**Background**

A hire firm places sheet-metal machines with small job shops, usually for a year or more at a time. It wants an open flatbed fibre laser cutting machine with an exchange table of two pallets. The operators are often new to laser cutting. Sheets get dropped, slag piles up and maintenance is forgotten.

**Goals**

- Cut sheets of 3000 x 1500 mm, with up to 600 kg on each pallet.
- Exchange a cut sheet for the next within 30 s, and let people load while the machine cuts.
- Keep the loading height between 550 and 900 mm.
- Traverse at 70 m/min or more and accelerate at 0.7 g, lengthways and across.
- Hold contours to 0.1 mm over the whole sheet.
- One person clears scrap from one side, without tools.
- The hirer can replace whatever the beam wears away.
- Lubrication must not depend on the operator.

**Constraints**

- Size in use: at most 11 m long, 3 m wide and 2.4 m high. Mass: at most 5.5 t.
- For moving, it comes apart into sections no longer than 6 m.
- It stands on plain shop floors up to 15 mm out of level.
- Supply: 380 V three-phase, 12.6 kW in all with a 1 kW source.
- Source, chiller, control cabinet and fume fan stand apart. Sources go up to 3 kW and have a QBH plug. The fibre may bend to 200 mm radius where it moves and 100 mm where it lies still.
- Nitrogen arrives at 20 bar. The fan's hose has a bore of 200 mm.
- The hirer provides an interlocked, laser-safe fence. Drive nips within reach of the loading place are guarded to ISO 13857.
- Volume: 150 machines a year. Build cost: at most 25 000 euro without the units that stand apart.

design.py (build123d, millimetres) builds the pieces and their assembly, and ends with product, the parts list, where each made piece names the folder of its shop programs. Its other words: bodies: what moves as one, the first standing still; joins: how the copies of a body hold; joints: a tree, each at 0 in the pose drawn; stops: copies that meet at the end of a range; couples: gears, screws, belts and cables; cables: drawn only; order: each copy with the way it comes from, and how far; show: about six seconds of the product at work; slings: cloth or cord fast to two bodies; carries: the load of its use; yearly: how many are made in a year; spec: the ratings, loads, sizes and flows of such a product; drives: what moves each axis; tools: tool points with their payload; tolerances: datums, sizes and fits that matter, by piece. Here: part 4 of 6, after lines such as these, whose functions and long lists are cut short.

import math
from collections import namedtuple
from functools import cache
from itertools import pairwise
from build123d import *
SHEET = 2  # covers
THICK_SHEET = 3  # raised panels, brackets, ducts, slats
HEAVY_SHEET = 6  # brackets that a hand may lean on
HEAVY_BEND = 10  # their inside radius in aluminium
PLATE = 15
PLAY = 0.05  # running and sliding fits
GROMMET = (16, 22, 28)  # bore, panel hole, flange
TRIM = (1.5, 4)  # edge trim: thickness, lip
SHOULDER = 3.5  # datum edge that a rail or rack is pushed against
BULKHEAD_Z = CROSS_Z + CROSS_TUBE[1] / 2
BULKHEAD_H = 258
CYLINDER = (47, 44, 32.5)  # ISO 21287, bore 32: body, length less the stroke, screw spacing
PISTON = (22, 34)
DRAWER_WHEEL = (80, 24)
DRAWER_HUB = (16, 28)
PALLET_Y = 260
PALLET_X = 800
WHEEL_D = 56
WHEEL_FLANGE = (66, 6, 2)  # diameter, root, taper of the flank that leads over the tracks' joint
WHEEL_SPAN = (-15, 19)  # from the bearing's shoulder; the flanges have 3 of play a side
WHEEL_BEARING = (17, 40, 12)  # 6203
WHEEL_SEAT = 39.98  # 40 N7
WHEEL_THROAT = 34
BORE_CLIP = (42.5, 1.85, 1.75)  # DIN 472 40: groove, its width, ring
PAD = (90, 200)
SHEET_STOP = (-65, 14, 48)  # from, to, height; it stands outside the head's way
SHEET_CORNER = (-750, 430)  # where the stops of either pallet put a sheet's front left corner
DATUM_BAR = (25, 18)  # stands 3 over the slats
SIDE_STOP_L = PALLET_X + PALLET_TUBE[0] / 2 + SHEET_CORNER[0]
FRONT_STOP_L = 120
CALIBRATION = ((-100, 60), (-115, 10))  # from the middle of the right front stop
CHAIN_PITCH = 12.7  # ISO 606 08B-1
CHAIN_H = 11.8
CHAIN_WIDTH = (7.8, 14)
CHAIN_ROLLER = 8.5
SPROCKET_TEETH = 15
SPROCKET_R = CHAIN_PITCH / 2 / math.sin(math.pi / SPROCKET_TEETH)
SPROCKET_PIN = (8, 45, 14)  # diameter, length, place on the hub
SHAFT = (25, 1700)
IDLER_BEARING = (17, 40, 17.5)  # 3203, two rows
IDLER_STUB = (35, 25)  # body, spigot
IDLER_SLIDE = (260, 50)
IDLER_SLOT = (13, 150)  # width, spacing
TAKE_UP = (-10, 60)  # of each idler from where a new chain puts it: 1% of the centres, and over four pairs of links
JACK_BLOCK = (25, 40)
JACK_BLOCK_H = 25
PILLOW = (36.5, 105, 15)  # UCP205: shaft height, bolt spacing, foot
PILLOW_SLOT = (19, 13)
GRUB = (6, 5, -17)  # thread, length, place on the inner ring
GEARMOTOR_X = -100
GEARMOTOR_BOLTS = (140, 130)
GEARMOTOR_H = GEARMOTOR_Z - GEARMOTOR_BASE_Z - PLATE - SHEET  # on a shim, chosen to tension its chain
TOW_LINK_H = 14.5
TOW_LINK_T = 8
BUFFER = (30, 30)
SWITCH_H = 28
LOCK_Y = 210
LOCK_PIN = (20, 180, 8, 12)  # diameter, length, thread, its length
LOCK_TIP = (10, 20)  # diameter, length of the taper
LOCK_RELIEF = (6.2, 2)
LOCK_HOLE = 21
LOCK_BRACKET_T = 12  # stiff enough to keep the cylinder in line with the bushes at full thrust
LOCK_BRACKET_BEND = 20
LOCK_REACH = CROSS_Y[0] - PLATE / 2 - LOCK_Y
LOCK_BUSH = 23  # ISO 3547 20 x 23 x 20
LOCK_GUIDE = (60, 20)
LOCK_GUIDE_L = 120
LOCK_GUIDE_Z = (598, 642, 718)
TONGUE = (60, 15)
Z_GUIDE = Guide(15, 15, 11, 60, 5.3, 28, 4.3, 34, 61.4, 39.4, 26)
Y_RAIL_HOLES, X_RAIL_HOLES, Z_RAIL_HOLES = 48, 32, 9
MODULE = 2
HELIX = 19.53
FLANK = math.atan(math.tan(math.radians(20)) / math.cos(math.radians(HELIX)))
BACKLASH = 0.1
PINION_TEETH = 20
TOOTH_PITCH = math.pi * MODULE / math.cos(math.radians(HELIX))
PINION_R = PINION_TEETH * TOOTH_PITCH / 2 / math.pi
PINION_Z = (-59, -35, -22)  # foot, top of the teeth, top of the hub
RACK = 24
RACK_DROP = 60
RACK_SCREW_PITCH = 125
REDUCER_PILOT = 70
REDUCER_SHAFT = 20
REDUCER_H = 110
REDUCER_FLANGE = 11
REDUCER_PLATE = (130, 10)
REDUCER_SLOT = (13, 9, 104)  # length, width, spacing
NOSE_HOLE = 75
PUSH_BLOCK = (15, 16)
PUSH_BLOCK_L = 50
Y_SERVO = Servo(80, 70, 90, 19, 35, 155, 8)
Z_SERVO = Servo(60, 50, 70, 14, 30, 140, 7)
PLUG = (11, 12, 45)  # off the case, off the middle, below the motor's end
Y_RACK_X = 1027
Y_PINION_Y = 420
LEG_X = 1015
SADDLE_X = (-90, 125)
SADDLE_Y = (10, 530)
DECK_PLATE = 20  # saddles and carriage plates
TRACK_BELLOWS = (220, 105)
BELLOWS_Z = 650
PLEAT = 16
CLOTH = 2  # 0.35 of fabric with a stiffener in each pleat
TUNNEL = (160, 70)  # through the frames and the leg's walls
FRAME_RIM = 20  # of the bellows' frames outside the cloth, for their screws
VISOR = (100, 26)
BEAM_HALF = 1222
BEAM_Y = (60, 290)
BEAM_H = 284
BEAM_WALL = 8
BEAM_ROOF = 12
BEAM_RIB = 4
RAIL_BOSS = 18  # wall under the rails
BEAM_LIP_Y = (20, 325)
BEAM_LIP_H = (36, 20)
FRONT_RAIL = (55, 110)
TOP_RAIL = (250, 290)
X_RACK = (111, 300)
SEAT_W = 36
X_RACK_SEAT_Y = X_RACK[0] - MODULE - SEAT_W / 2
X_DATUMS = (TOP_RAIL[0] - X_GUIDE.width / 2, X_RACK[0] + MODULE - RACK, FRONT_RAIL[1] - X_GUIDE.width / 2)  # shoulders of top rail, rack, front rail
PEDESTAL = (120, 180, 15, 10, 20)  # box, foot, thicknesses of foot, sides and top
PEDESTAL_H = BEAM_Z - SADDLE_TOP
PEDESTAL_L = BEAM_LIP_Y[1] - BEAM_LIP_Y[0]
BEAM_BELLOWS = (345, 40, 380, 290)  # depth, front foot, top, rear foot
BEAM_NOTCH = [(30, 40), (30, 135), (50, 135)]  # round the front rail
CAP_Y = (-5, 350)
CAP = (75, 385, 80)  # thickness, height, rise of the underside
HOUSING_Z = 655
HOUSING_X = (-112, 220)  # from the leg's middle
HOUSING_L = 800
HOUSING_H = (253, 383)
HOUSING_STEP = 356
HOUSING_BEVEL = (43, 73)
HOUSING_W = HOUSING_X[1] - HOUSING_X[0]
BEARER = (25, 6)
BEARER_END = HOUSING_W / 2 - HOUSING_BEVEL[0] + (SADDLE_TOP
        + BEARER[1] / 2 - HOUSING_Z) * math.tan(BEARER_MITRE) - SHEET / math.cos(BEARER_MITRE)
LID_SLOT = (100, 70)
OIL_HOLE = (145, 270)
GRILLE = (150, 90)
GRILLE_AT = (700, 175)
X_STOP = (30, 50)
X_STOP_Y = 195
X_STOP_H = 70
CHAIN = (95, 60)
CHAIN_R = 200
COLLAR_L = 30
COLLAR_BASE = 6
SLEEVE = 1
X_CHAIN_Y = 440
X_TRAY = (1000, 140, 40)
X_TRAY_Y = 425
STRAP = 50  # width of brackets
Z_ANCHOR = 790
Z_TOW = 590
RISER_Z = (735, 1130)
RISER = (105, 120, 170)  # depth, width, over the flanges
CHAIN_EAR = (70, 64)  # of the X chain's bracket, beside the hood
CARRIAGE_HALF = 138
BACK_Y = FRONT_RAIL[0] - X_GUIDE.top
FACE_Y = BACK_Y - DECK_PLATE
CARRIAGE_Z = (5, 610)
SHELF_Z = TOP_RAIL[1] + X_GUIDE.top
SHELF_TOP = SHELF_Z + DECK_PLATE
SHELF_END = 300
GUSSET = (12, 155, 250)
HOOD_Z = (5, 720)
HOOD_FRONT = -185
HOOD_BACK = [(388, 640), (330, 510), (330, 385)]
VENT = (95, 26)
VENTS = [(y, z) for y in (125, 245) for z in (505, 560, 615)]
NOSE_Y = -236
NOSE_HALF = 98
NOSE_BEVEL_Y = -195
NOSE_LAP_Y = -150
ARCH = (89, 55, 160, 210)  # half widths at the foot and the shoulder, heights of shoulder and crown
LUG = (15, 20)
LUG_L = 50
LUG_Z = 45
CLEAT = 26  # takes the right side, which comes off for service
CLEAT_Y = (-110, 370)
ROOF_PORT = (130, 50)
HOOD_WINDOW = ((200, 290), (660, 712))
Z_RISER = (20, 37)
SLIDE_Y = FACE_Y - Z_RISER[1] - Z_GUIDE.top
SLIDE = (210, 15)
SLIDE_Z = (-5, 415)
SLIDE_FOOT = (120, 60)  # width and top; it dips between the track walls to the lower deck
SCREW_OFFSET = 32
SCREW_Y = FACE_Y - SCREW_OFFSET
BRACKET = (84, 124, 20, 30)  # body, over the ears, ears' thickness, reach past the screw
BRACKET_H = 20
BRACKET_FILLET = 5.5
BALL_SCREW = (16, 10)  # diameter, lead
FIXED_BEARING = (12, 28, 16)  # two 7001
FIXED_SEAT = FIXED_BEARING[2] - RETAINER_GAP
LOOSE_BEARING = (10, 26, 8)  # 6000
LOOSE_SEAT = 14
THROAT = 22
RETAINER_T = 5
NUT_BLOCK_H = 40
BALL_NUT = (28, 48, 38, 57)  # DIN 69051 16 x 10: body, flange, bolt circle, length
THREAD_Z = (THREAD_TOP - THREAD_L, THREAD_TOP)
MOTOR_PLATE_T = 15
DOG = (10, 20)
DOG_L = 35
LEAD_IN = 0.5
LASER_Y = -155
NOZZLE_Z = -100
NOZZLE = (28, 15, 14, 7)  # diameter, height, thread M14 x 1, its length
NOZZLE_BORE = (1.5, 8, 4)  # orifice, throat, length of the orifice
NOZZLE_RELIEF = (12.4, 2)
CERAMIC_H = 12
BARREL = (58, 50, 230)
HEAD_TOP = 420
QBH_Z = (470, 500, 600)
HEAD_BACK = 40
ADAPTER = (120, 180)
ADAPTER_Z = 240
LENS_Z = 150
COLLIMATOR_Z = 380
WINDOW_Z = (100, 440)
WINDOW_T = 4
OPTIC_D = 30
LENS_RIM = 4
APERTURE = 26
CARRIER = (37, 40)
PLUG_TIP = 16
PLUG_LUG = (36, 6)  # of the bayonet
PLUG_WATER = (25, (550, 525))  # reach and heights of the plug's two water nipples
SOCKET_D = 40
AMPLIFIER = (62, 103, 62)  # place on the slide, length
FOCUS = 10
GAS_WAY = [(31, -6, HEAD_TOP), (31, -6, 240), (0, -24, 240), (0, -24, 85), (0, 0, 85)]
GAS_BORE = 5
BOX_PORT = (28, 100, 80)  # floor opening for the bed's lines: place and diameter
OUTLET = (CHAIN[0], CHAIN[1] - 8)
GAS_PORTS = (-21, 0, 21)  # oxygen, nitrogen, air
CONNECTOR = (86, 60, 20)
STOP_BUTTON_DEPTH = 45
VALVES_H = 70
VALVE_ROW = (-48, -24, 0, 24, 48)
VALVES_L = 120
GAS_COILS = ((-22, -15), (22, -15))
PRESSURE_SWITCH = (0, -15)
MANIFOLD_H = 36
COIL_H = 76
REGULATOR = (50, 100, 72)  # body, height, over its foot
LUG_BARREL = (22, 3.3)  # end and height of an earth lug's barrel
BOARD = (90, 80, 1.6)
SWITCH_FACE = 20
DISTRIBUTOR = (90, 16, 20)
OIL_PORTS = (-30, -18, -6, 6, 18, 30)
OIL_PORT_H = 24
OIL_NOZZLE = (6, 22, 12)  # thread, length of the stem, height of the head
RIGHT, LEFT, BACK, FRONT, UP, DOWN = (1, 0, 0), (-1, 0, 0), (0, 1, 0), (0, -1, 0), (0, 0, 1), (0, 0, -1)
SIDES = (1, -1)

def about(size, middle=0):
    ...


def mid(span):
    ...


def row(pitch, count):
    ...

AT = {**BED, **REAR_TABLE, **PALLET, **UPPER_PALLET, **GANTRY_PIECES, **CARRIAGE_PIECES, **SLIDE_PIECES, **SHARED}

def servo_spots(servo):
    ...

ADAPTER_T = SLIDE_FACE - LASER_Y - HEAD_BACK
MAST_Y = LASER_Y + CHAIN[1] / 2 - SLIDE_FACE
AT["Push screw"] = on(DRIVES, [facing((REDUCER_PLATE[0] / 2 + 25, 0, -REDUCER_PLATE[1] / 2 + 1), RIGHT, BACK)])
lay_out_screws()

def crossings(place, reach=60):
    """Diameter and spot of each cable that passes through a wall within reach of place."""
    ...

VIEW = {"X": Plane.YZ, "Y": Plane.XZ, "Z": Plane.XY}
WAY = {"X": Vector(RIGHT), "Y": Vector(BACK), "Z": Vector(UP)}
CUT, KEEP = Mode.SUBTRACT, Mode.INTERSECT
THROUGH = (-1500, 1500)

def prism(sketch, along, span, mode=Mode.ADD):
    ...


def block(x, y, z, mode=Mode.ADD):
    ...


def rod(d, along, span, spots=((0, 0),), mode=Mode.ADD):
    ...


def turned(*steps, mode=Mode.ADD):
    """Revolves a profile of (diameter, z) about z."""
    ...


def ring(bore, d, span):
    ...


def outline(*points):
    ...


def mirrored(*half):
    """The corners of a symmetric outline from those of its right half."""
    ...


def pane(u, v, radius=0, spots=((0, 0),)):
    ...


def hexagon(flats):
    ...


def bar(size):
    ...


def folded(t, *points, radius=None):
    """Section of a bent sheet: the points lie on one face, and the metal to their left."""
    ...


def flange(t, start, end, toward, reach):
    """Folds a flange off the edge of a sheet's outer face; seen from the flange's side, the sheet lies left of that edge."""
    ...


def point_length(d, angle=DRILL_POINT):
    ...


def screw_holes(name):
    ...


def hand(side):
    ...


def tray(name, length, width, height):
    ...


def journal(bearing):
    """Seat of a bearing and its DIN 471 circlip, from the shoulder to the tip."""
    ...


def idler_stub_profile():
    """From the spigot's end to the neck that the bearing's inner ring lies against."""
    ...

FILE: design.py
def make_idler_stub():
    profile = idler_stub_profile()
    with BuildPart() as piece:
        turned((0, profile[0][1]), *profile, *journal(IDLER_BEARING))
    return piece.part


def make_idler_slide():
    width, spacing = IDLER_SLOT
    with BuildPart() as piece:
        prism(pane(*map(about, IDLER_SLIDE), 5), "Z", (0, PLATE))
        with BuildSketch():
            Circle(IDLER_STUB[1] / 2)
            with GridLocations(spacing, 0, 2, 1):
                SlotCenterToCenter(TAKE_UP[1] - TAKE_UP[0], width)
        extrude(amount=PLATE, mode=CUT)
    return piece.part


def make_jack_block():
    with BuildPart() as piece:
        prism(bar(JACK_BLOCK), "Z", (0, JACK_BLOCK_H))
        screw_holes("Jack block")
    return piece.part


def make_pallet_wheel():
    inner, outer = WHEEL_SPAN
    seat, width = WHEEL_SEAT, WHEEL_BEARING[2]
    groove, groove_width, _ = BORE_CLIP
    with BuildPart() as piece:
        turned((WHEEL_THROAT, inner), (WHEEL_FLANGE[0], inner), (WHEEL_FLANGE[0], inner + WHEEL_FLANGE[1] - WHEEL_FLANGE[2]),
               (WHEEL_D, inner + WHEEL_FLANGE[1]),
               (WHEEL_D, outer - 1), (WHEEL_D - 2, outer), (seat + 2 * LEAD_IN, outer), (seat, outer - LEAD_IN), (seat, 0),
               (WHEEL_THROAT, 0))
        rod(groove, "Z", (width, width + groove_width), mode=CUT)
    return piece.part


def make_lock_cheek():
    front, rear = -LOCK_GUIDE[0] / 2 - 10, LOCK_GUIDE[0] / 2
    top = LOCK_GUIDE_Z[-1] + LOCK_GUIDE[1] / 2 - BULKHEAD_Z
    with BuildPart() as piece:
        prism(outline((LOCK_REACH - 55, 0), (LOCK_REACH, 0), (LOCK_REACH, BULKHEAD_H), (rear, BULKHEAD_H), (rear, top), (front, top),
                      (front, BULKHEAD_H - 80)), "X", about(PLATE))
    return piece.part


def make_lock_guide():
    with BuildPart() as piece:
        prism(bar(LOCK_GUIDE), "X", about(LOCK_GUIDE_L))
        screw_holes("Lock guide")
    return piece.part


def make_lock_tongue():
    with BuildPart() as piece:
        prism(bar(TONGUE), "Y", (-TONGUE[0] / 2, PALLET_Y - LOCK_Y))
        screw_holes("Lock tongue")
    return piece.part


def make_lock_bracket():
    with BuildPart() as piece:
        prism(folded(LOCK_BRACKET_T, (LOCK_REACH, -75), (LOCK_REACH, LOCK_BRACKET_T), (-30, LOCK_BRACKET_T), radius=LOCK_BRACKET_BEND),
              "X", about(110))
        rod(LOCK_HOLE, "Z", THROUGH, mode=CUT)
        screw_holes("Lock bracket")
    return piece.part


def lock_pin_profile():
    d, length, thread, stud = LOCK_PIN
    return [(thread - 2, -stud), (thread, 1 - stud), (thread, 0), (d - PLAY, 0), (d - PLAY, length - LOCK_TIP[1]), (LOCK_TIP[0], length)]


def make_lock_pin():
    d, length, _, stud = LOCK_PIN
    with BuildPart() as piece:
        turned((0, -stud), *lock_pin_profile(), (0, length))
        turned((LOCK_RELIEF[0], 0), (d, 0), (d, -LOCK_RELIEF[1]), (LOCK_RELIEF[0], -LOCK_RELIEF[1]), mode=CUT)
    return piece.part


def make_loading_pad():
    with BuildPart() as piece:
        prism(pane((-10, PAD[0] - 10), about(PAD[1]), 5), "Z", (0, THICK_SHEET))
        screw_holes("Loading pad")
    return piece.part


def make_sheet_stop():
    left, right, height = SHEET_STOP
    foot, tip, low = 2 * HEAVY_SHEET, PALLET_X + SHEET_CORNER[0], DATUM_BAR[1]
    with BuildPart() as piece:
        # only a finger, which the nozzle passes over, reaches the sheet
        prism(outline((left, foot), (right + 6, foot), (right + 6, 2), (tip, 2), (tip, low), (right + 12, low), (right, low + 12),
                      (right, height), (left, height)), "Y", (0, HEAVY_SHEET))
        flange(HEAVY_SHEET, (right, 0, foot), (-30, 0, foot), BACK, 70)
        rod(14, "Y", THROUGH, [(mid((left, right)), height - 15)], CUT)
        screw_holes("Sheet stop")
    return piece.part


def make_side_stop():
    with BuildPart() as piece:
        block(about(SIDE_STOP_L), about(DATUM_BAR[0]), (0, DATUM_BAR[1]))
    return piece.part


def make_front_stop():
    with BuildPart() as piece:
        block(about(FRONT_STOP_L), about(DATUM_BAR[0]), (0, DATUM_BAR[1]))
        screw_holes("Front stop")
    return piece.part


def make_calibration_plate():
    with BuildPart() as piece:
        prism(pane(*CALIBRATION, 5), "Z", (0, THICK_SHEET))
        screw_holes("Calibration plate")
    return piece.part


# ---------------------------------------------------------------- gantry

def saddle(side):
    with BuildPart() as piece:
        prism(pane([side * x for x in SADDLE_X], SADDLE_Y, 5), "Z", (0, DECK_PLATE))
        rod(NOSE_HOLE, "Z", THROUGH, [(side * (Y_RACK_X + PINION_R - LEG_X), Y_PINION_Y)], CUT)
        screw_holes(f"Saddle {hand(side)}")
    return piece.part


def make_saddle_right():
    return saddle(1)


def make_saddle_left():
    return saddle(-1)


def pedestal_section(stock=0):
    """Outline and cell of the extrusion; stock is left on the foot and the top."""
    box, foot, floor, wall, roof = PEDESTAL
    return mirrored((foot / 2, -stock), (foot / 2, floor), (box / 2, floor),
                    (box / 2, PEDESTAL_H + stock)), [mirrored((box / 2 - wall, floor), (box / 2 - wall, PEDESTAL_H - roof))]


def make_pedestal():
    skin, cells = pedestal_section()
    with BuildPart() as piece:
        prism(outline(*skin), "Y", about(PEDESTAL_L))
        prism(outline(*cells[0]), "Y", THROUGH, CUT)
        screw_holes("Pedestal")
    return piece.part


def beam_section(stock=0):
    """Outline and four cells of the extrusion; stock is left on the underside, the three seats and their shoulders."""
    def pad(middle, datum, root, level, out=1):
        low, high = about(SEAT_W, middle)
        face, crest = level + out * stock, level + out * SHOULDER
        return [(high, root), (high, face), (datum + stock, face), (datum + stock, crest), (low, crest), (low, root)]

    front, rear = BEAM_Y
    front_rail = about(SEAT_W, FRONT_RAIL[1])
    ridge = X_RACK[1] + SHOULDER  # the beam stands on it and on the rack's shoulder while its underside is milled
    skin = [(BEAM_LIP_Y[0], -stock), (BEAM_LIP_Y[1], -stock), (BEAM_LIP_Y[1], BEAM_LIP_H[1]), (rear, BEAM_LIP_H[1]),
            (rear, BEAM_H - BEAM_ROOF), (BEAM_LIP_Y[1], BEAM_H - BEAM_ROOF), (BEAM_LIP_Y[1], BEAM_H),
            (rear, BEAM_H), (rear, ridge), (rear - BEAM_WALL, ridge), (rear - BEAM_WALL, BEAM_H),
            *pad(TOP_RAIL[0], X_DATUMS[0], BEAM_H, TOP_RAIL[1]), *pad(X_RACK_SEAT_Y, X_DATUMS[1], BEAM_H, X_RACK[1]), (front, BEAM_H),
            *(corner[::-1] for corner in pad(FRONT_RAIL[1], X_DATUMS[2], front, FRONT_RAIL[0], -1)),
            (front, BEAM_LIP_H[0]), (BEAM_LIP_Y[0], BEAM_LIP_H[0])]
    web, deck = about(BEAM_RIB, mid(BEAM_Y)), about(BEAM_RIB, BEAM_H / 2)
    cells = [[(a, c), (b, c), (b, d), (a, d)] for a, b in ((front + BEAM_WALL, web[0]), (web[1], rear - BEAM_WALL))
             for c, d in ((BEAM_WALL, deck[0]), (deck[1], BEAM_H - BEAM_ROOF))]
    cells[0] += [(front + BEAM_WALL, front_rail[1]), (FRONT_RAIL[0] + RAIL_BOSS, front_rail[1]),
                 (FRONT_RAIL[0] + RAIL_BOSS, front_rail[0]), (front + BEAM_WALL, front_rail[0])]
    return skin, cells


def make_beam():
    skin, cells = beam_section()
    with BuildPart() as piece:
        prism(outline(*skin), "X", (-BEAM_HALF, BEAM_HALF))
        for cell in cells:
            prism(outline(*cell), "X", THROUGH, CUT)
        screw_holes("Beam")
    return piece.part


def make_x_stop_block():
    with BuildPart() as piece:
        prism(bar(X_STOP), "Z", (0, X_STOP_H))
        screw_holes("X stop block")
    return piece.part


def seat(d, floor, top):
    """A bore with a lead-in at its top."""
    turned((0, floor), (d, floor), (d, top - LEAD_IN), (d + 2 * LEAD_IN, top), (0, top), mode=CUT)


def make_reducer_plate():
    size, t = REDUCER_PLATE
    with BuildPart() as piece:
        prism(pane(about(size), about(size), 5), "Z", (-t, 0))
        seat(REDUCER_PILOT, -t, 0)
        with BuildSketch():
            with GridLocations(REDUCER_SLOT[2], REDUCER_SLOT[2], 2, 2):
                SlotOverall(*REDUCER_SLOT[:2])
        extrude(amount=-t, mode=CUT)
        screw_holes("Reducer plate")
    return piece.part


def make_push_block():
    with BuildPart() as piece:
        prism(bar(PUSH_BLOCK), "Y", about(PUSH_BLOCK_L))
        screw_holes("Push block")
    return piece.part


def make_pinion_washer():
    with BuildPart() as piece:
        rod(30, "Z", (-THICK_SHEET, 0))
        screw_holes("Pinion washer")
    return piece.part


def leg_end_wall(name, height):
    inner, outer = HOUSING_X
    with BuildPart() as piece:
        prism(outline((inner, 0), (outer - HOUSING_BEVEL[0], 0), (outer, HOUSING_BEVEL[1]), (outer, height), (inner, height)), "Y",
              about(SHEET))
        block(about(TUNNEL[0]), THROUGH, (0, TUNNEL[1] + BELLOWS_Z - HOUSING_Z), CUT)
        screw_holes(name)
    return piece.part


def make_leg_front_wall():
    return leg_end_wall("Leg front wall", HOUSING_H[0])


def make_leg_rear_wall():
    blank = leg_end_wall("Leg rear wall", HOUSING_H[1] - SHEET)
    with BuildPart() as piece:
        add(blank)
        rod(GROMMET[1], "Y", THROUGH, [OIL_HOLE], CUT)
    return piece.part


def leg_side_view():
    front, rear = SHEET, HOUSING_L - SHEET
    low, high = HOUSING_H
    return outline((front, 0), (rear, 0), (rear, high), (HOUSING_STEP + 4, high), (HOUSING_STEP, high - 4), (HOUSING_STEP, low),
                   (front, low))


def make_leg_inner_wall():
    with BuildPart() as piece:
        prism(leg_side_view(), "X", about(SHEET))
    return piece.part


def leg_outer_wall(side):
    with BuildPart() as piece:
        prism(folded(SHEET, *[(-side * HOUSING_BEVEL[0], 0), (0, HOUSING_BEVEL[1]), (0, HOUSING_H[1])][::side]), "Y", (0, HOUSING_L))
        prism(leg_side_view(), "X", THROUGH, KEEP)
        prism(pane(about(GRILLE[0] - 32), about(GRILLE[1] - 16), 5, [GRILLE_AT]), "X", THROUGH, CUT)
        screw_holes(f"Leg outer wall {hand(side)}")
    return piece.part


def make_leg_outer_wall_right():
    return leg_outer_wall(1)


def make_leg_outer_wall_left():
    return leg_outer_wall(-1)


def make_housing_bearer():
    with BuildPart() as piece:
        prism(bar(BEARER), "X", (SHEET - HOUSING_W / 2, HOUSING_W / 2))
        split(bisect_by=Plane((BEARER_END, 0, 0), z_dir=(-HOUSING_BEVEL[1], 0, HOUSING_BEVEL[0])))
        screw_holes("Housing bearer")
    return piece.part


def make_leg_lid():
    front = HOUSING_STEP - HOUSING_L
    with BuildPart() as piece:
        prism(folded(SHEET, (front, HOUSING_H[0] - HOUSING_H[1] + 1), (front, 0), (0, 0), (0, -32)), "X", about(HOUSING_W))
        prism(pane(about(LID_SLOT[0]), about(LID_SLOT[1], Y_PINION_Y - HOUSING_L), 10), "Z", THROUGH, CUT)
        screw_holes("Leg lid")
    return piece.part


def make_vent_grille():
    with BuildPart() as piece:
        prism(pane(about(GRILLE[0]), about(GRILLE[1]), 6), "X", (0, SHEET))
        prism(pane(about(GRILLE[0] - 40), about(5), 2, [(0, z) for z in row(11, 7)]), "X", THROUGH, CUT)
        screw_holes("Vent grille")
    return piece.part


def beam_end_plate(side):
    top = CAP[1] - SHEET
    with BuildPart() as piece:
        prism(folded(THICK_SHEET, *[(side * 36, top), (0, top), (0, 0)][::side]), "Y", (CAP_Y[0] + SHEET + 1, CAP_Y[1] - SHEET - 1))
        screw_holes(f"Beam end plate {hand(side)}")
    return piece.part


def make_beam_end_plate_right():
    return beam_end_plate(1)


def make_beam_end_plate_left():
    return beam_end_plate(-1)


def cap_profile():
    return [(8, 0), (CAP[0], CAP[2]), (CAP[0], CAP[1]), (0, CAP[1])]


def make_end_cap():
    with BuildPart() as piece:
        prism(folded(SHEET, *cap_profile()), "Y", about(CAP_Y[1] - CAP_Y[0] - 2 * SHEET))
        screw_holes("End cap")
    return piece.part


def make_end_cap_cheek():
    with BuildPart() as piece:
        prism(outline((0, 0), *cap_profile()), "Y", about(SHEET))
        fillet(piece.edges().filter_by(Axis.Y).group_by(Axis.X)[-1], 2 * SHEET)
    return piece.part


def bellows_frame_view():
    depth, front_foot, top, rear_foot = BEAM_BELLOWS
    return outline((0, front_foot), *BEAM_NOTCH, (BEAM_NOTCH[-1][0], top - 20), (SHELF_END, top - 20), (SHELF_END, rear_foot),
                   (depth, rear_foot), (depth, top), (0, top))


def make_beam_bellows_frame():
    with BuildPart() as piece:
        prism(bellows_frame_view(), "X", about(SHEET))
        screw_holes("Beam bellows frame")
    return piece.part


def make_hood_bellows_frame():
    top = BEAM_BELLOWS[2]
    with BuildPart() as piece:
        prism(bellows_frame_view(), "X", about(SHEET))
        block(about(SHEET), (-FRAME_RIM, 0), (LUG_Z + LUG_L / 2, top))
        block(about(SHEET), (-FRAME_RIM, HOOD_BACK[-1][0]), (top, top + FRAME_RIM))
        screw_holes("Hood bellows frame")
    return piece.part


def make_bellows_visor():
    with BuildPart() as piece:
        prism(folded(SHEET, (-VISOR[0], 0), (0, 0), (0, VISOR[1])), "X", about(TRACK_BELLOWS[0]))
        screw_holes("Bellows visor")
    return piece.part


def make_tray_bracket():
    with BuildPart() as piece:
        prism(folded(HEAVY_SHEET, (X_TRAY_Y + X_TRAY[1] / 2 - BEAM_Y[1], 0), (0, 0), (0, -60), radius=HEAVY_BEND), "X", about(STRAP))
        screw_holes("Tray bracket")
    return piece.part


def make_x_chain_tray():
    return tray("X chain tray", *X_TRAY)


def make_y_chain_arm():
    with BuildPart() as piece:
        prism(folded(HEAVY_SHEET, (-RISER[0], 0), (0, 0), (0, 185), radius=HEAVY_BEND), "Y", about(STRAP))
        screw_holes("Y chain arm")
    return piece.part


def make_cable_riser():
    depth, width, flanges = RISER
    with BuildPart() as piece:
        prism(folded(SHEET, (0, -flanges / 2), (0, -width / 2 + SHEET), (SHEET - depth, -width / 2 + SHEET),
                     (SHEET - depth, width / 2 - SHEET), (0, width / 2 - SHEET), (0, flanges / 2)), "Z", (0, RISER_Z[1] - RISER_Z[0]))
        screw_holes("Cable riser")
    return piece.part


# ---------------------------------------------------------------- carriage

def make_carriage_plate():
    with BuildPart() as piece:
        prism(pane((-CARRIAGE_HALF, CARRIAGE_HALF), CARRIAGE_Z, 5), "Y", (FACE_Y, BACK_Y))
        screw_holes("Carriage plate")
    return piece.part


def make_carriage_shelf():
    with BuildPart() as piece:
        block((-CARRIAGE_HALF, CARRIAGE_HALF), (BACK_Y, SHELF_END), (0, DECK_PLATE))
        rod(NOSE_HOLE, "Z", THROUGH, [(0, X_RACK[0] + PINION_R)], CUT)
        screw_holes("Carriage shelf")
    return piece.part


def make_gusset():
    t, foot, height = GUSSET
    with BuildPart() as piece:
        prism(outline((0, 0), (foot, 0), (foot, 30), (30, height), (0, height)), "X", about(t))
        screw_holes("Gusset")
    return piece.part


def make_z_riser():
    with BuildPart() as piece:
        block(about(Z_GUIDE.pitch * Z_RAIL_HOLES), about(Z_RISER[0]), (0, Z_RISER[1]))
        block(about(Z_GUIDE.pitch * Z_RAIL_HOLES), (-Z_RISER[0] / 2, -Z_GUIDE.width / 2), (0, Z_RISER[1] + SHOULDER))
        screw_holes("Z riser")
    return piece.part

def bracket_plan():
    body, ears, ear, reach = BRACKET
    with BuildSketch() as plan:
        Polygon(*mirrored((body / 2, -reach), (body / 2, SCREW_OFFSET - ear), (ears / 2, SCREW_OFFSET - ear), (ears / 2, SCREW_OFFSET)),
                align=None)
        fillet(plan.vertices().filter_by_position(Axis.X, -body / 2, body / 2), BRACKET_FILLET)
    return plan.sketch


def make_loose_bearing_housing():
    with BuildPart() as piece:
        prism(bracket_plan(), "Z", (0, BRACKET_H))
        rod(THROAT, "Z", THROUGH, mode=CUT)
        seat(LOOSE_BEARING[1], BRACKET_H - LOOSE_SEAT, BRACKET_H)
        screw_holes("Loose bearing housing")
    return piece.part


def make_fixed_bearing_housing():
    with BuildPart() as piece:
        prism(bracket_plan(), "Z", (0, BRACKET_H))
        rod(THROAT, "Z", THROUGH, mode=CUT)
        seat(FIXED_BEARING[1], BRACKET_H - FIXED_SEAT, BRACKET_H)
        screw_holes("Fixed bearing housing")
    return piece.part


def make_bearing_retainer():
    with BuildPart() as piece:
        prism(pane(about(50), about(50), 6), "Z", (0, RETAINER_T))
        rod(THROAT + 2, "Z", THROUGH, mode=CUT)
        screw_holes("Bearing retainer")
    return piece.part


def make_z_motor_plate():
    with BuildPart() as piece:
        prism(bracket_plan(), "Z", (0, MOTOR_PLATE_T))
        seat(Z_SERVO.pilot, 0, MOTOR_PLATE_T)
        screw_holes("Z motor plate")
    return piece.part


def make_hood_lug():
    with BuildPart() as piece:
        prism(bar(LUG), "Z", about(LUG_L))
        screw_holes("Hood lug")
    return piece.part


def hood_side(side):
    depth, front_foot, top, rear_foot = BEAM_BELLOWS
    lip = BEAM_LIP_Y[0] - 2
    with BuildPart() as piece:
        prism(outline((HOOD_FRONT, HOOD_Z[0]), (lip, HOOD_Z[0]), (lip, front_foot), *BEAM_NOTCH, (BEAM_NOTCH[-1][0], SHELF_Z),
                      (SHELF_END, SHELF_Z), (SHELF_END, rear_foot), (depth, rear_foot),
                      (depth, HOOD_BACK[-1][1]), *reversed(HOOD_BACK), (HOOD_BACK[0][0], HOOD_Z[1]), (HOOD_FRONT, HOOD_Z[1])), "X",
                      about(SHEET))
        block(THROUGH, about(BUFFER[0] + 10, X_STOP_Y), (0, SHELF_TOP + 8), CUT)
        prism(pane(about(VENT[0]), about(VENT[1] / 5), 2, [(y, z + v) for y, z in VENTS for v in row(VENT[1] * 2 / 5, 3)]), "X", THROUGH,
              CUT)
        if side < 0:
            prism(pane(*HOOD_WINDOW, 6), "X", THROUGH, CUT)
        screw_holes(f"Hood side {hand(side)}")
    return piece.part


def make_hood_side_right():
    return hood_side(1)


def make_hood_side_left():
    return hood_side(-1)


def make_hood_roof():
    back = [(y, z - HOOD_Z[1]) for y, z in reversed(HOOD_BACK)]
    nose = NOSE_Y + SHEET + 1
    with BuildPart() as piece:
        prism(folded(SHEET, *back, (HOOD_BACK[0][0], 0), (nose, 0)), "X", (-CARRIAGE_HALF, CARRIAGE_HALF))
        for s in SIDES:
            prism(outline((s * (NOSE_HALF - SHEET), nose), (s * CARRIAGE_HALF, nose), (s * CARRIAGE_HALF, NOSE_BEVEL_Y + 1)), "Z", THROUGH,
                  CUT)
        prism(pane(about(CHAIN[0] + 10), about(CHAIN[1] + 16, LASER_Y + 3), 4), "Z", about(10), CUT)  # the chain's moving leg
        prism(pane(about(ROOF_PORT[0]), about(ROOF_PORT[1], LASER_Y + 2 * CHAIN_R), 8), "Z", about(10), CUT)  # the lines to its fixed leg
        screw_holes("Hood roof")
    return piece.part


def make_hood_cleat():
    with BuildPart() as piece:
        prism(folded(SHEET, (0, -CLEAT), (0, 0), (-CLEAT, 0)), "Y", CLEAT_Y)
        screw_holes("Hood cleat")
    return piece.part


def make_head_cover():
    x = CARRIAGE_HALF + 2 * SHEET
    foot, shoulder, rise, crown = ARCH
    with BuildPart() as piece:
        prism(folded(SHEET, *mirrored((-x, NOSE_LAP_Y), (-x, NOSE_BEVEL_Y), (-NOSE_HALF, NOSE_Y))), "Z", HOOD_Z)
        with BuildSketch(Plane((0, 0, HOOD_Z[0]), RIGHT, FRONT)):
            with BuildLine():
                Polyline((-shoulder, rise), (-foot, 0), (foot, 0), (shoulder, rise))
                ThreePointArc((shoulder, rise), (0, crown), (-shoulder, rise))
            make_face()
        extrude(amount=-NOSE_Y, mode=CUT)
        screw_holes("Head cover")
    return piece.part


def make_x_chain_bracket():
    with BuildPart() as piece:
        prism(folded(SHEET, (X_CHAIN_Y + CHAIN[0] / 2 - HOOD_BACK[0][0], 0), (0, 0), (0, -80)), "X", (-CARRIAGE_HALF, CARRIAGE_HALF))
        prism(pane((0, CARRIAGE_HALF + CHAIN_EAR[0]), (-3 * SHEET - CHAIN_EAR[1], -3 * SHEET), 28), "Y", (0, SHEET))
        screw_holes("X chain bracket")
    return piece.part


def make_z_chain_bracket():
    with BuildPart() as piece:
        prism(folded(THICK_SHEET, (0, Z_ANCHOR - HOOD_Z[1]), (0, 0), (68, 0)), "X", about(CHAIN[0]))
        screw_holes("Z chain bracket")
    return piece.part


# ---------------------------------------------------------------- Z slide

def make_z_slide():
    (low, high), (foot, step) = SLIDE_Z, SLIDE_FOOT
    with BuildPart() as piece:
        prism(outline(*mirrored((foot / 2, low), (foot / 2, step), (SLIDE[0] / 2, step), (SLIDE[0] / 2, high))), "Y", (0, SLIDE[1]))
        fillet(piece.edges().filter_by(Axis.Y), 10)
        screw_holes("Z slide")
    return piece.part


def make_nut_housing():
    with BuildPart() as piece:
        block(about(80), (SLIDE_Y - SCREW_Y, BALL_NUT[1] / 2), (0, NUT_BLOCK_H))
        seat(BALL_NUT[0], 0, NUT_BLOCK_H)
        screw_holes("Nut housing")
    return piece.part


def make_switch_dog():
    with BuildPart() as piece:
        prism(bar(DOG), "Y", (0, DOG_L))
        screw_holes("Switch dog")
    return piece.part


def make_head_adapter():
    with BuildPart() as piece:
        prism(pane(about(ADAPTER[0]), about(ADAPTER[1]), 5), "Y", (0, ADAPTER_T))
        screw_holes("Head adapter")
    return piece.part


def make_z_chain_mast():
    with BuildPart() as piece:
        prism(folded(THICK_SHEET, (0, -32), (0, 90), (MAST_Y + THICK_SHEET, 150), (MAST_Y + THICK_SHEET, Z_TOW - SLIDE_Z[1])), "X",
              about(86))
        screw_holes("Z chain mast")
    return piece.part


def nozzle_profile():
    d, height, thread, length = NOZZLE
    return [(5, 0), (d, height - 5), (d, height), (thread, height), (thread, height + length - LEAD_IN),
            (thread - 2 * LEAD_IN, height + length)]


def make_nozzle():
    d, height, thread, length = NOZZLE
    orifice, throat, land = NOZZLE_BORE
    with BuildPart() as piece:
        turned((orifice, 0), *nozzle_profile(), (throat, height + length), (throat, land + point_length(throat - orifice)), (orifice, land))
        turned((NOZZLE_RELIEF[0], height), (d, height), (d, height + NOZZLE_RELIEF[1]), (NOZZLE_RELIEF[0], height + NOZZLE_RELIEF[1]),
               mode=CUT)
    return piece.part


def make_terminal_board():
    with BuildPart() as piece:
        block(about(BOARD[0]), about(BOARD[1]), (0, BOARD[2]))
        screw_holes("Terminal board")
    return piece.part


# ---------------------------------------------------------------- bought guides and drives

def rail_section(guide, play=0):
    w, waist, h = guide.width / 2 + play, guide.waist / 2 + play, guide.height
    return outline(*mirrored((w, 0), (w, 0.25 * h), (waist, 0.4 * h), (waist, 0.6 * h), (w, 0.75 * h), (w, h - 1.5), (w - 1.5, h + play)))


def make_rail(name, guide, holes):
    with BuildPart() as piece:
        prism(rail_section(guide), "X", about(guide.pitch * holes))
        screw_holes(name)
    return piece.part


def make_guide_block(name, guide):
    with BuildPart() as piece:
        block(about(guide.steel), about(guide.block), (guide.gap, guide.top))
        block(about(guide.length), about(guide.block - 1), (guide.gap, guide.top - 1))  # end seals
        prism(rail_section(guide, PLAY), "X", THROUGH, CUT)
        screw_holes(name)
    return piece.part


def make_rack(name, holes):
    """Stock lengths that are butted on a gauge, drawn as one"""
    length = holes * RACK_SCREW_PITCH
    slope = math.tan(FLANK)
    root, tip = TOOTH_PITCH / 4 + BACKLASH / 2 - 1.25 * MODULE * slope, TOOTH_PITCH / 4 + BACKLASH / 2 + MODULE * slope
    teeth = [p for y in row(TOOTH_PITCH, 2 * round(length / TOOTH_PITCH / 2) + 5)
             for p in ((MODULE, y - tip), (-1.25 * MODULE, y - root), (-1.25 * MODULE, y + root), (MODULE, y + tip))]
    with BuildPart() as piece:
        extrude(outline((MODULE - RACK, teeth[0][1]), *teeth, (MODULE - RACK, teeth[-1][1])), amount=RACK / math.cos(math.radians(HELIX)),
                dir=Vector(UP).rotate(Axis.X, -HELIX))
        block(THROUGH, about(length), THROUGH, KEEP)
        screw_holes(name)
    return piece.part


def make_pinion():
    foot, top, _ = PINION_Z
    base = PINION_R * math.cos(FLANK)
    twist = -math.degrees(math.tan(math.radians(HELIX)) / PINION_R)

    def half_tooth(r):
        roll = math.acos(min(1, base / r))
        return math.degrees(math.pi / 2 / PINION_TEETH + math.tan(FLANK) - FLANK - math.tan(roll) + roll)

    radii = [PINION_R - 1.25 * MODULE, base, PINION_R - MODULE / 3, PINION_R + MODULE / 4, PINION_R + MODULE]
    tooth = [(r, -half_tooth(r)) for r in radii] + [(r, half_tooth(r)) for r in reversed(radii)]
    rim = outline(*(Vector(r, 0).rotate(Axis.Z, a + 360 * k / PINION_TEETH) for k in range(PINION_TEETH) for r, a in tooth))
    with BuildPart() as piece:
        add(Solid.extrude_linear_with_rotation(Pos(0, 0, foot) * Rot(0, 0, twist * (foot + RACK_DROP)) * rim.face(), (0, 0, foot),
                                               (0, 0, top - foot), twist * (top - foot)))
        rod(36, "Z", PINION_Z[1:])
        rod(REDUCER_SHAFT, "Z", THROUGH, mode=CUT)
        block((0, REDUCER_SHAFT / 2 + 2.8), about(6), THROUGH, CUT)  # DIN 6885 6 x 6
    return piece.part


def make_reducer():
    with BuildPart() as piece:
        turned((0, -20), (REDUCER_PILOT - 2, -20), (REDUCER_PILOT - PLAY, -19), (REDUCER_PILOT - PLAY, 0), (106, 0), (106, REDUCER_FLANGE),
               (76, REDUCER_FLANGE), (76, 80), (0, 80))
        prism(pane(about(Y_SERVO.flange), about(Y_SERVO.flange), 4), "Z", (80, REDUCER_H))
        turned((0, -20), (25 + PLAY, -20), (25 + PLAY, 10), (50 + PLAY, 10), (50 + PLAY, 40), (12 + PLAY, 40), (12 + PLAY, 72), (36, 72),
               (36, REDUCER_H - 4), (Y_SERVO.pilot, REDUCER_H - 4), (Y_SERVO.pilot, REDUCER_H), (0, REDUCER_H), mode=CUT)
        screw_holes("Reducer")
    return piece.part


def make_reducer_input():
    with BuildPart() as piece:
        turned((0, 40.5), (12, 40.5), (12, 72 + PLAY), (32, 72 + PLAY), (32, 104), (Y_SERVO.shaft, 104),
               (Y_SERVO.shaft, REDUCER_H - Y_SERVO.reach), (0, REDUCER_H - Y_SERVO.reach))
        block(THROUGH, about(1.5), (78, 104), CUT)  # slit of the clamp hub
    return piece.part


def make_reducer_output():
    with BuildPart() as piece:
        turned((0, PINION_Z[0] + 1), (REDUCER_SHAFT, PINION_Z[0] + 1), (REDUCER_SHAFT, PINION_Z[2]), (25, PINION_Z[2]), (25, 10 + PLAY),
               (50, 10 + PLAY), (50, 40 - PLAY), (0, 40 - PLAY))
        block((0, REDUCER_SHAFT / 2 + 2.5), about(6), about(28, mid(PINION_Z[::2])))
        screw_holes("Reducer output")
    return piece.part


def make_servo_motor(name, servo):
    size = about(servo.flange)
    plug_x, plug_z = servo.flange / 2 + PLUG[0], servo.length - PLUG[2]
    with BuildPart() as piece:
        prism(pane(size, size, 4), "Z", (0, servo.length - 25))
        prism(pane(about(24), about(24), 5, [(x + math.copysign(6, x), y + math.copysign(6, y)) for x, y, _ in servo_spots(servo)]), "Z",
              (servo.ear, servo.length), CUT)
        rod(servo.flange - 14, "Z", (0, servo.length))  # encoder cap
        rod(servo.pilot - PLAY, "Z", (-3, 0))
        prism(pane((servo.flange / 2 - 8, plug_x + 9), about(18), 3, [(0, y) for y in about(2 * PLUG[1])]), "Z", (plug_z - 30, plug_z))  # power and encoder plugs
        rod(servo.shaft + PLAY, "Z", (-3, servo.length - 10), mode=CUT)
        rod(servo.flange / 2 + 1, "Z", (20, servo.length - 45), mode=CUT)
        screw_holes(name)
    return piece.part


def make_servo_rotor(servo):
    with BuildPart() as piece:
        rod(servo.shaft, "Z", (-servo.reach, servo.length - 11))
        rod(servo.flange / 2, "Z", (20 + PLAY, servo.length - 45 - PLAY))
    return piece.part


def make_ball_screw():
    foot = THREAD_Z[0] - THREAD_Z[1]
    clip = foot - LOOSE_BEARING[2]
    with BuildPart() as piece:
        turned((0, clip - 3), (LOOSE_BEARING[0], clip - 3), (LOOSE_BEARING[0], clip - 1.1), (9.6, clip - 1.1), (9.6, clip),
               (LOOSE_BEARING[0], clip), (LOOSE_BEARING[0], foot), (BALL_SCREW[0], foot), (BALL_SCREW[0], 0),
               (FIXED_BEARING[0], 0), (FIXED_BEARING[0], 36), (10, 36), (10, 51), (0, 51))
    return piece.part


def make_ball_nut():
    body, rim, _, length = BALL_NUT
    with BuildPart() as piece:
        ring(BALL_SCREW[0] + PLAY, body - PLAY, (10 - length, 0))
        ring(BALL_SCREW[0] + PLAY, rim, (0, 10))
        block(THROUGH, about(40), THROUGH, KEEP)
        screw_holes("Ball nut")
    return piece.part


def race(bearing):
    return round(0.68 * bearing[0] + 0.32 * bearing[1], 1)


def ball(bearing):
    return 0.3 * (bearing[1] - bearing[0])


def make_inner_ring(bearing):
    with BuildPart() as piece:
        ring(bearing[0], race(bearing), (0, bearing[2]))
        with Locations((0, 0, bearing[2] / 2)):
            Torus(sum(bearing[:2]) / 4, ball(bearing) / 2 + PLAY / 2, mode=CUT)
    return piece.part


def make_outer_ring(bearing):
    """With the balls and their seals."""
    bore, d, width = bearing
    with BuildPart() as piece:
        ring(bore + d - race(bearing), d, (0, width))
        ring(race(bearing) + PLAY, d, (0.5, width - 0.5))
        with Locations((0, 0, width / 2)):
            Torus((bore + d) / 4, ball(bearing) / 2)
    return piece.part


def make_circlip(bore, d, t):
    with BuildPart() as piece:
        ring(bore, d, (0, t))
        block((0, d), about(bore / 5), THROUGH, CUT)
    return piece.part


def make_bearing_lock_nut():
    with BuildPart() as piece:
        rod(17, "Z", (0, 6))
        prism(hexagon(19), "Z", (6, 14))
        rod(FIXED_BEARING[0], "Z", THROUGH, mode=CUT)
    return piece.part


def make_coupling():
    with BuildPart() as piece:
        turned((10, 0), (30, 0), (30, 12), (24, 12), (24, 20), (30, 20), (30, 32), (Z_SERVO.shaft, 32), (Z_SERVO.shaft, 16), (10, 16))
        prism(pane((0, 15), about(12), spots=[(0, 6), (0, 26)]), "Y", about(1), CUT)  # slit hubs
    return piece.part


def sprocket_teeth():
    r = CHAIN_ROLLER / 2 + 0.1
    with BuildSketch() as rim:
        Circle(33.1)
        with PolarLocations(SPROCKET_R, SPROCKET_TEETH):
            Circle(r, mode=CUT)
            Polygon((-1.5, -4), (5, -6.5), (5, 6.5), (-1.5, 4), align=None, mode=CUT)
    prism(rim.sketch, "Z", about(7.2))


def make_sprocket():
    with BuildPart() as piece:
        sprocket_teeth()
        rod(SPROCKET_PIN[1], "Z", (0, 24.4))
        rod(SHAFT[0], "Z", THROUGH, mode=CUT)
        rod(SPROCKET_PIN[0], "X", THROUGH, [(0, SPROCKET_PIN[2])], CUT)
    return piece.part


def make_idler_sprocket():
    bearing = make_outer_ring(IDLER_BEARING)
    with BuildPart() as piece:
        sprocket_teeth()
        rod(IDLER_BEARING[1], "Z", THROUGH, mode=CUT)
        with Locations((0, 0, -IDLER_BEARING[2] / 2)):
            add(bearing)
    return piece.part


def make_roller_chain(pitches, phase):
    """Side plates as two bands, and one roller in ten along the runs"""
    length = pitches * CHAIN_PITCH
    gaps = [Vector(SPROCKET_R, 0).rotate(Axis.Z, phase + 360 * k / SPROCKET_TEETH) for k in range(SPROCKET_TEETH)]
    rollers = [(p.X + (length if p.X > 0 else 0), p.Y) for p in gaps] + [(k * CHAIN_PITCH, s * SPROCKET_R)
            for k in range(3, pitches - 2, 10) for s in SIDES]
    with BuildPart() as piece:
        with BuildSketch(Plane.XY.offset(CHAIN_WIDTH[0] / 2), Plane.XY.offset(-CHAIN_WIDTH[1] / 2)):
            with Locations((length / 2, 0)):
                SlotCenterToCenter(length, 2 * SPROCKET_R + CHAIN_H)
                SlotCenterToCenter(length, 2 * SPROCKET_R - CHAIN_H, mode=CUT)
        extrude(amount=(CHAIN_WIDTH[1] - CHAIN_WIDTH[0]) / 2)
        rod(CHAIN_ROLLER, "Z", about(CHAIN_WIDTH[0]), rollers)
    return piece.part


def make_tow_link():
    with BuildPart() as piece:
        block(about(18), about(3 * CHAIN_PITCH), (-CHAIN_H / 2, TOW_LINK_H))
        block(about(CHAIN_WIDTH[1] + PLAY), THROUGH, (-CHAIN_H, TOW_LINK_H - TOW_LINK_T), CUT)
        screw_holes("Tow link")
    return piece.part


def make_spring_pin():
    with BuildPart() as piece:
        ring(SPROCKET_PIN[0] - 3, SPROCKET_PIN[0], about(SPROCKET_PIN[1]))
        block((0, SPROCKET_PIN[0]), about(0.8), THROUGH, CUT)
    return piece.part


def make_pillow_block():
    height, _, foot = PILLOW
    with BuildPart() as piece:
        block(about(38), about(140), (-height, foot - height))
        block(about(27), about(69), (-height, 0))
        rod(69, "X", about(27))
        rod(33.7 + PLAY, "X", THROUGH, mode=CUT)
        for s in SIDES:
            rod(48, "X", (s * 8.5, s * 13.5), mode=CUT)
        with BuildSketch(Plane.XY.offset(-height)):
            with GridLocations(0, PILLOW[1], 1, 2):
                SlotOverall(*PILLOW_SLOT, rotation=90)
        extrude(amount=foot, mode=CUT)
    return piece.part


def make_pillow_block_inner_ring():
    with BuildPart() as piece:
        rod(33.7, "X", (-22, 12))
        rod(SHAFT[0], "X", THROUGH, mode=CUT)
        rod(GRUB[0], "Z", (0, SHAFT[0]), [(GRUB[2], 0)], CUT)
    return piece.part


def make_grub_screw():
    with BuildPart() as piece:
        rod(GRUB[0], "Z", (-GRUB[1], 0))
        prism(hexagon(3), "Z", (-2, 0), CUT)
    return piece.part


def make_gearmotor():
    with BuildPart() as piece:
        block(about(GEARMOTOR_BOLTS[0] + 30), about(GEARMOTOR_BOLTS[1] + 30), (-GEARMOTOR_H, 12 - GEARMOTOR_H))
        prism(pane(about(104), (-GEARMOTOR_H, 75), 10), "X", (-90, 65))
        rod(150, "X", (-330, -90))
        rod(164, "X", (-440, -330))  # brake and fan
        block((-260, -150), about(100), (60, 125))  # terminal box
        rod(SHAFT[0] + PLAY, "X", (-40, 65), mode=CUT)
        rod(91, "X", (0, 30), mode=CUT)
        screw_holes("Gearmotor")
    return piece.part


def make_gearmotor_output():
    """Cross-drilled with its sprocket on fitting; the keyway that it is sold with is left out"""
    with BuildPart() as piece:
        rod(SHAFT[0], "X", (-39, 115))
        rod(90, "X", (PLAY, 30 - PLAY))
        rod(SPROCKET_PIN[0], "Z", THROUGH, [(-GEARMOTOR_X - SPROCKET_PIN[2], 0)], CUT)
    return piece.part


def make_air_cylinder(name, stroke):
    size, length, _ = CYLINDER
    with BuildPart() as piece:
        prism(pane(about(size), about(size), 4), "Z", (0, length + stroke))
        rod(12 + PLAY, "Z", (0, PISTON[0]), mode=CUT)
        rod(32, "Z", (PISTON[0], PISTON[1] + stroke), mode=CUT)
        screw_holes(name)
    return piece.part


def make_piston_rod(name, out):
    with BuildPart() as piece:
        rod(12, "Z", (0, out + PISTON[0]))
        rod(32 - PLAY, "Z", (out + PISTON[0], out + PISTON[1]))
        screw_holes(name)
    return piece.part


def make_lock_bush():
    with BuildPart() as piece:
        ring(LOCK_PIN[0], LOCK_BUSH, about(LOCK_GUIDE[1]))
        chamfer(piece.edges().filter_by(GeomType.CIRCLE), LEAD_IN)
    return piece.part


def hub_profile(play=0):
    d, length = DRAWER_HUB
    return [(d + play, 0), (d + play, 6 - play), (d + 6 + play, 6 - play), (d + 6 + play, length - 6 + play),
            (d + play, length - 6 + play), (d + play, length)]


def make_drawer_wheel_hub():
    with BuildPart() as piece:
        turned((0, 0), *hub_profile(), (0, DRAWER_HUB[1]))
        screw_holes("Drawer wheel hub")
    return piece.part


def make_drawer_wheel():
    with BuildPart() as piece:
        rod(DRAWER_WHEEL[0], "Z", about(DRAWER_WHEEL[1], DRAWER_HUB[1] / 2))
        chamfer(piece.edges().filter_by(GeomType.CIRCLE), 2)
        turned((0, 0), *hub_profile(PLAY), (0, DRAWER_HUB[1]), mode=CUT)
    return piece.part


def make_buffer(size, thread, stud):
    with BuildPart() as piece:
        rod(size[0], "Z", (0, size[1]))
        fillet(piece.edges().sort_by(Axis.Z)[-1], size[0] / 6)
        rod(thread, "Z", (-stud, 0))
    return piece.part


# ---------------------------------------------------------------- bought bellows and cable chains

def make_bellows(corners, along, length, pleats):
    """A pleated hood; corners(inset) gives the line of its cloth in section."""
    def section(k):
        inset = PLEAT * (k % 2)
        return Pos(WAY[along] * length * k / (2 * pleats)) * VIEW[along].location * outline(*corners(inset),
                *reversed(corners(inset + CLOTH)))

    with BuildPart() as piece:
        loft([section(k) for k in range(2 * pleats + 1)], ruled=True, clean=False)
    return piece.part


def track_cloth(inset):
    return mirrored((TRACK_BELLOWS[0] / 2 - inset, 0), (TRACK_BELLOWS[0] / 2 - inset, TRACK_BELLOWS[1] - inset))


def beam_cloth(inset):
    depth, front_foot, top, rear_foot = BEAM_BELLOWS
    return [(depth - inset, rear_foot), (depth - inset, top - inset), (inset, top - inset), (inset, front_foot)]


def make_cable_chain(fixed_leg, moving_leg):
    """The chain's spark-proof sleeve; the links inside it are left out"""
    def band(depth):
        big, small = CHAIN_R + depth / 2, CHAIN_R - depth / 2
        with BuildSketch() as side:
            with BuildLine():
                Polyline((0, big), (-moving_leg, big), (-moving_leg, small), (0, small))
                Polyline((0, -big), (-fixed_leg, -big), (-fixed_leg, -small), (0, -small))
                CenterArc((0, 0), big, -90, 180)
                CenterArc((0, 0), small, -90, 180)
            make_face()
        return side.sketch

    with BuildPart() as piece:
        prism(band(CHAIN[1]), "Y", about(CHAIN[0]))
        prism(band(CHAIN[1] - 2 * SLEEVE), "Y", about(CHAIN[0] - 2 * SLEEVE), CUT)
    return piece.part


def make_chain_end_bracket():
    with BuildPart() as piece:
        prism(bar(CHAIN), "Z", (0, COLLAR_L))
        block(about(CHAIN[0] - 2 * SHEET), (SHEET - CHAIN[1] / 2, CHAIN[1] / 2 - COLLAR_BASE), THROUGH, CUT)
        screw_holes("Chain end bracket")
    return piece.part


# ---------------------------------------------------------------- bought cutting head

def make_cutting_head():
    d, cone, top = BARREL
    foot = NOZZLE[1] + CERAMIC_H
    with BuildPart() as piece:
        turned((0, foot), (34, foot), (34, foot + 8), (d - 8, cone), (d, cone + 10), (d, top), (50, top), (50, QBH_Z[0]),
               (SOCKET_D, QBH_Z[0]), (SOCKET_D, QBH_Z[1]), (0, QBH_Z[1]))
        prism(outline(*mirrored((10, -38), (36, -16), (36, HEAD_BACK))), "Z", (top, HEAD_TOP))
        block(about(108), (HEAD_BACK - 8, HEAD_BACK), about(150, ADAPTER_Z - NOZZLE_Z))
        turned((0, foot), (NOZZLE_BORE[1], foot), (APERTURE, cone + 30), (APERTURE, QBH_Z[0]), (PLUG_TIP, QBH_Z[0]), (PLUG_TIP, QBH_Z[1]),
               (0, QBH_Z[1]), mode=CUT)
        rod(CARRIER[0] + PLAY, "Z", about(CARRIER[1] + 2 * FOCUS, LENS_Z), mode=CUT)
        rod(OPTIC_D, "Z", about(LENS_RIM, COLLIMATOR_Z), mode=CUT)
        rod(OPTIC_D, "Z", about(WINDOW_T, WINDOW_Z[1]), mode=CUT)
        block((-18, d), about(36), about(10, WINDOW_Z[0]), CUT)
        for start, end in pairwise(map(Vector, GAS_WAY)):
            with Locations(Plane((start + end) / 2, z_dir=end - start)):
                Cylinder(GAS_BORE / 2 + 0.25 * (start.Z == end.Z), (end - start).length + GAS_BORE + 1, mode=CUT)
        screw_holes("Cutting head")
    return piece.part


def make_window_drawer():
    with BuildPart() as piece:
        block((-18, BARREL[0] / 2 + 3), about(36), about(10))
        rod(APERTURE, "Z", THROUGH, mode=CUT)
        rod(OPTIC_D, "Z", about(WINDOW_T), mode=CUT)
    return piece.part


def make_protective_window():
    with BuildPart() as piece:
        rod(OPTIC_D, "Z", about(WINDOW_T))
    return piece.part


def make_lens():
    with BuildPart() as piece:
        with BuildSketch(Plane.XZ):
            with BuildLine():
                Polyline((0, LENS_RIM), (0, -LENS_RIM / 2), (OPTIC_D / 2, -LENS_RIM / 2), (OPTIC_D / 2, LENS_RIM / 2),
                         (APERTURE / 2, LENS_RIM / 2))
                TangentArc((0, LENS_RIM), (APERTURE / 2, LENS_RIM / 2), tangent=RIGHT)
            make_face()
        revolve(axis=Axis.Z)
    return piece.part


def make_focus_carrier():
    with BuildPart() as piece:
        ring(APERTURE, CARRIER[0], about(CARRIER[1]))
        rod(OPTIC_D, "Z", about(LENS_RIM), mode=CUT)
    return piece.part


def make_ceramic_ring():
    with BuildPart() as piece:
        turned((NOZZLE[2], 0), (NOZZLE[0] - 3, 0), (NOZZLE[0], 4), (NOZZLE[0], CERAMIC_H), (NOZZLE_BORE[1], CERAMIC_H),
               (NOZZLE_BORE[1], NOZZLE[3] + 2), (NOZZLE[2], NOZZLE[3] + 2))
    return piece.part


def make_fibre_plug():
    seat_z, top = QBH_Z[1] - QBH_Z[0], QBH_Z[2] - QBH_Z[0]
    with BuildPart() as piece:
        turned((0, 0), (PLUG_TIP, 0), (PLUG_TIP, seat_z), (30, seat_z), (30, top - 40), (14, top), (0, top))
        block(*map(about, PLUG_LUG), (seat_z, seat_z + 4))
        rod(8, "Y", (-PLUG_WATER[0], 0), [(0, z - QBH_Z[0]) for z in PLUG_WATER[1]])
    return piece.part


def make_fibre_lock_ring():
    with BuildPart() as piece:
        turned((SOCKET_D, -12), (46, -12), (46, 7), (31, 7), (31, 4), (SOCKET_D, 4))
        block(about(PLUG_LUG[1] + 1), about(PLUG_LUG[0] + 1), THROUGH, CUT)  # lets the plug's lugs through
    return piece.part


# ---------------------------------------------------------------- bought electrics and valves

def make_height_sensor_amplifier():
    with BuildPart() as piece:
        block(about(90), about(36), (0, 4))
        prism(pane(about(AMPLIFIER[2]), about(36), 3), "Z", (4, 26))
        screw_holes("Height sensor amplifier")
    return piece.part


def make_limit_switch():
    with BuildPart() as piece:
        block(about(44), about(16), (0, 4))
        prism(pane(about(SWITCH_FACE), about(16), 2), "Z", (4, SWITCH_H))
        screw_holes("Limit switch")
    return piece.part


def make_gas_valves():
    with BuildPart() as piece:
        block(about(96), about(66), (0, 6))
        block(about(90), (-30, 18), (6, MANIFOLD_H))
        prism(pane(about(28), about(26), 3, GAS_COILS), "Z", (MANIFOLD_H, COIL_H))
        rod(14, "Z", (MANIFOLD_H, COIL_H), [PRESSURE_SWITCH])
        screw_holes("Gas valves")
    return piece.part


def make_oxygen_regulator():
    size, height, foot = REGULATOR
    with BuildPart() as piece:
        block(about(size), about(foot), (0, 4))
        prism(pane(about(size), about(size), 4), "Z", (4, height))
        screw_holes("Oxygen regulator")
    return piece.part


def make_air_valves():
    with BuildPart() as piece:
        block(about(VALVES_L + 28), about(VALVES_H), (0, 5))
        block(about(VALVES_L), about(VALVES_H), (5, 25))
        prism(pane(about(20), about(VALVES_H), 2, [(x, 0) for x in VALVE_ROW]), "Z", (25, 55))
        screw_holes("Air valves")
    return piece.part


def make_oil_pump():
    with BuildPart() as piece:
        prism(pane(about(146), about(136), 6), "Z", (0, 4))
        prism(pane(about(110), (-66, 20), 10), "Z", (4, 95))  # tank
        prism(pane(about(114), (20, 66), 4), "Z", (4, 100))  # timer and motor
        screw_holes("Oil pump")
    return piece.part


def make_oil_distributor():
    length, width, height = DISTRIBUTOR
    with BuildPart() as piece:
        block(about(length), about(width), (0, height))
        rod(8, "Z", (height, OIL_PORT_H), [(x, 0) for x in OIL_PORTS])  # metering units
        screw_holes("Oil distributor")
    return piece.part


def make_oil_nozzle():
    thread, stem, head = OIL_NOZZLE
    with BuildPart() as piece:
        prism(hexagon(8), "Z", (0, head))
        rod(thread, "Z", (-stem, 0))
        rod(2, "Z", THROUGH, mode=CUT)
    return piece.part


def make_machine_connector():
    with BuildPart() as piece:
        prism(pane(about(114), about(CONNECTOR[1] + 12), 5), "Z", (0, 4))
        prism(pane(about(CONNECTOR[0]), about(CONNECTOR[1]), 3), "Z", (-CONNECTOR[2], 30))
        prism(pane(about(CONNECTOR[0] - 6), about(CONNECTOR[1] - 6), 2), "Z", (12, 30), CUT)
        block(about(6, 20), (CONNECTOR[1] / 2 - 7, CONNECTOR[1] / 2), (12, 30))  # key
        screw_holes("Machine connector")
    return piece.part


def make_earth_lug():
    end, height = LUG_BARREL
    with BuildPart() as piece:
        prism(pane((-7, end - 6), about(14), 6), "Z", (0, 1))
        rod(6, "X", (end - 10, end), [(0, height)])
        screw_holes("Earth lug")
    return piece.part


def make_gas_inlet():
    ports = [(x, 0) for x in GAS_PORTS]
    with BuildPart() as piece:
        prism(pane(about(94), about(28), 4), "Z", (0, 4))
        rod(14, "Z", (-CONNECTOR[2], 24), ports)
        rod(GAS_BORE, "Z", THROUGH, ports, CUT)
        screw_holes("Gas inlet")
    return piece.part


def make_edge_trim(width, height, radius):
    t, lip = TRIM

    def rim(offset):
        return pane(about(width + 2 * offset), about(height + 2 * offset), radius + offset)

    with BuildPart() as piece:
        prism(rim(0), "Z", about(SHEET))
        for s in SIDES:
            prism(rim(lip), "Z", (s * SHEET / 2, s * (SHEET / 2 + t)))
        prism(rim(-t), "Z", THROUGH, CUT)
    return piece.part


def make_grommet(bore, hole, rim):
    with BuildPart() as piece:
        ring(bore, hole, about(SHEET))
        for s in SIDES:
            ring(bore, rim, (s * SHEET / 2, s * (SHEET / 2 + 2.5)))
    return piece.part


def membrane_seal(name, rim, membrane):
    """A rim closed by a membrane that grips each of the cables."""
    with BuildPart() as piece:
        add(rim)
        prism(membrane, "Z", about(SHEET))
        for d, spot in crossings(AT[name][0]):
            rod(d, "Z", about(SHEET), [spot], CUT)
    return piece.part


def make_port_grommet():
    d = BOX_PORT[2]
    return membrane_seal("Port grommet", make_grommet(d - 3, d, d + 8), Circle(d / 2))


def make_outlet_seal():
    return membrane_seal("Outlet seal", make_edge_trim(*OUTLET, 6), pane(*map(about, OUTLET), 6))


def make_fibre_gland():
    with BuildPart() as piece:
        prism(pane(about(78), about(36), 5), "Z", (0, 4))
        prism(pane(about(52), about(28), 5), "Z", (4, 18))
        screw_holes("Fibre gland")
    return piece.part


def make_emergency_stop_button():
    with BuildPart() as piece:
        turned((0, -STOP_BUTTON_DEPTH), (20, -STOP_BUTTON_DEPTH), (20, -13), (22, -13), (22, 0), (30, 0), (30, 12), (20, 12), (20, 22),
               (40, 24), (40, 33), (30, 39), (0, 39))
    return piece.part


def make_stop_button_nut():
    with BuildPart() as piece:
        ring(22, 29, (-SHEET - 6, -SHEET))
    return piece.part
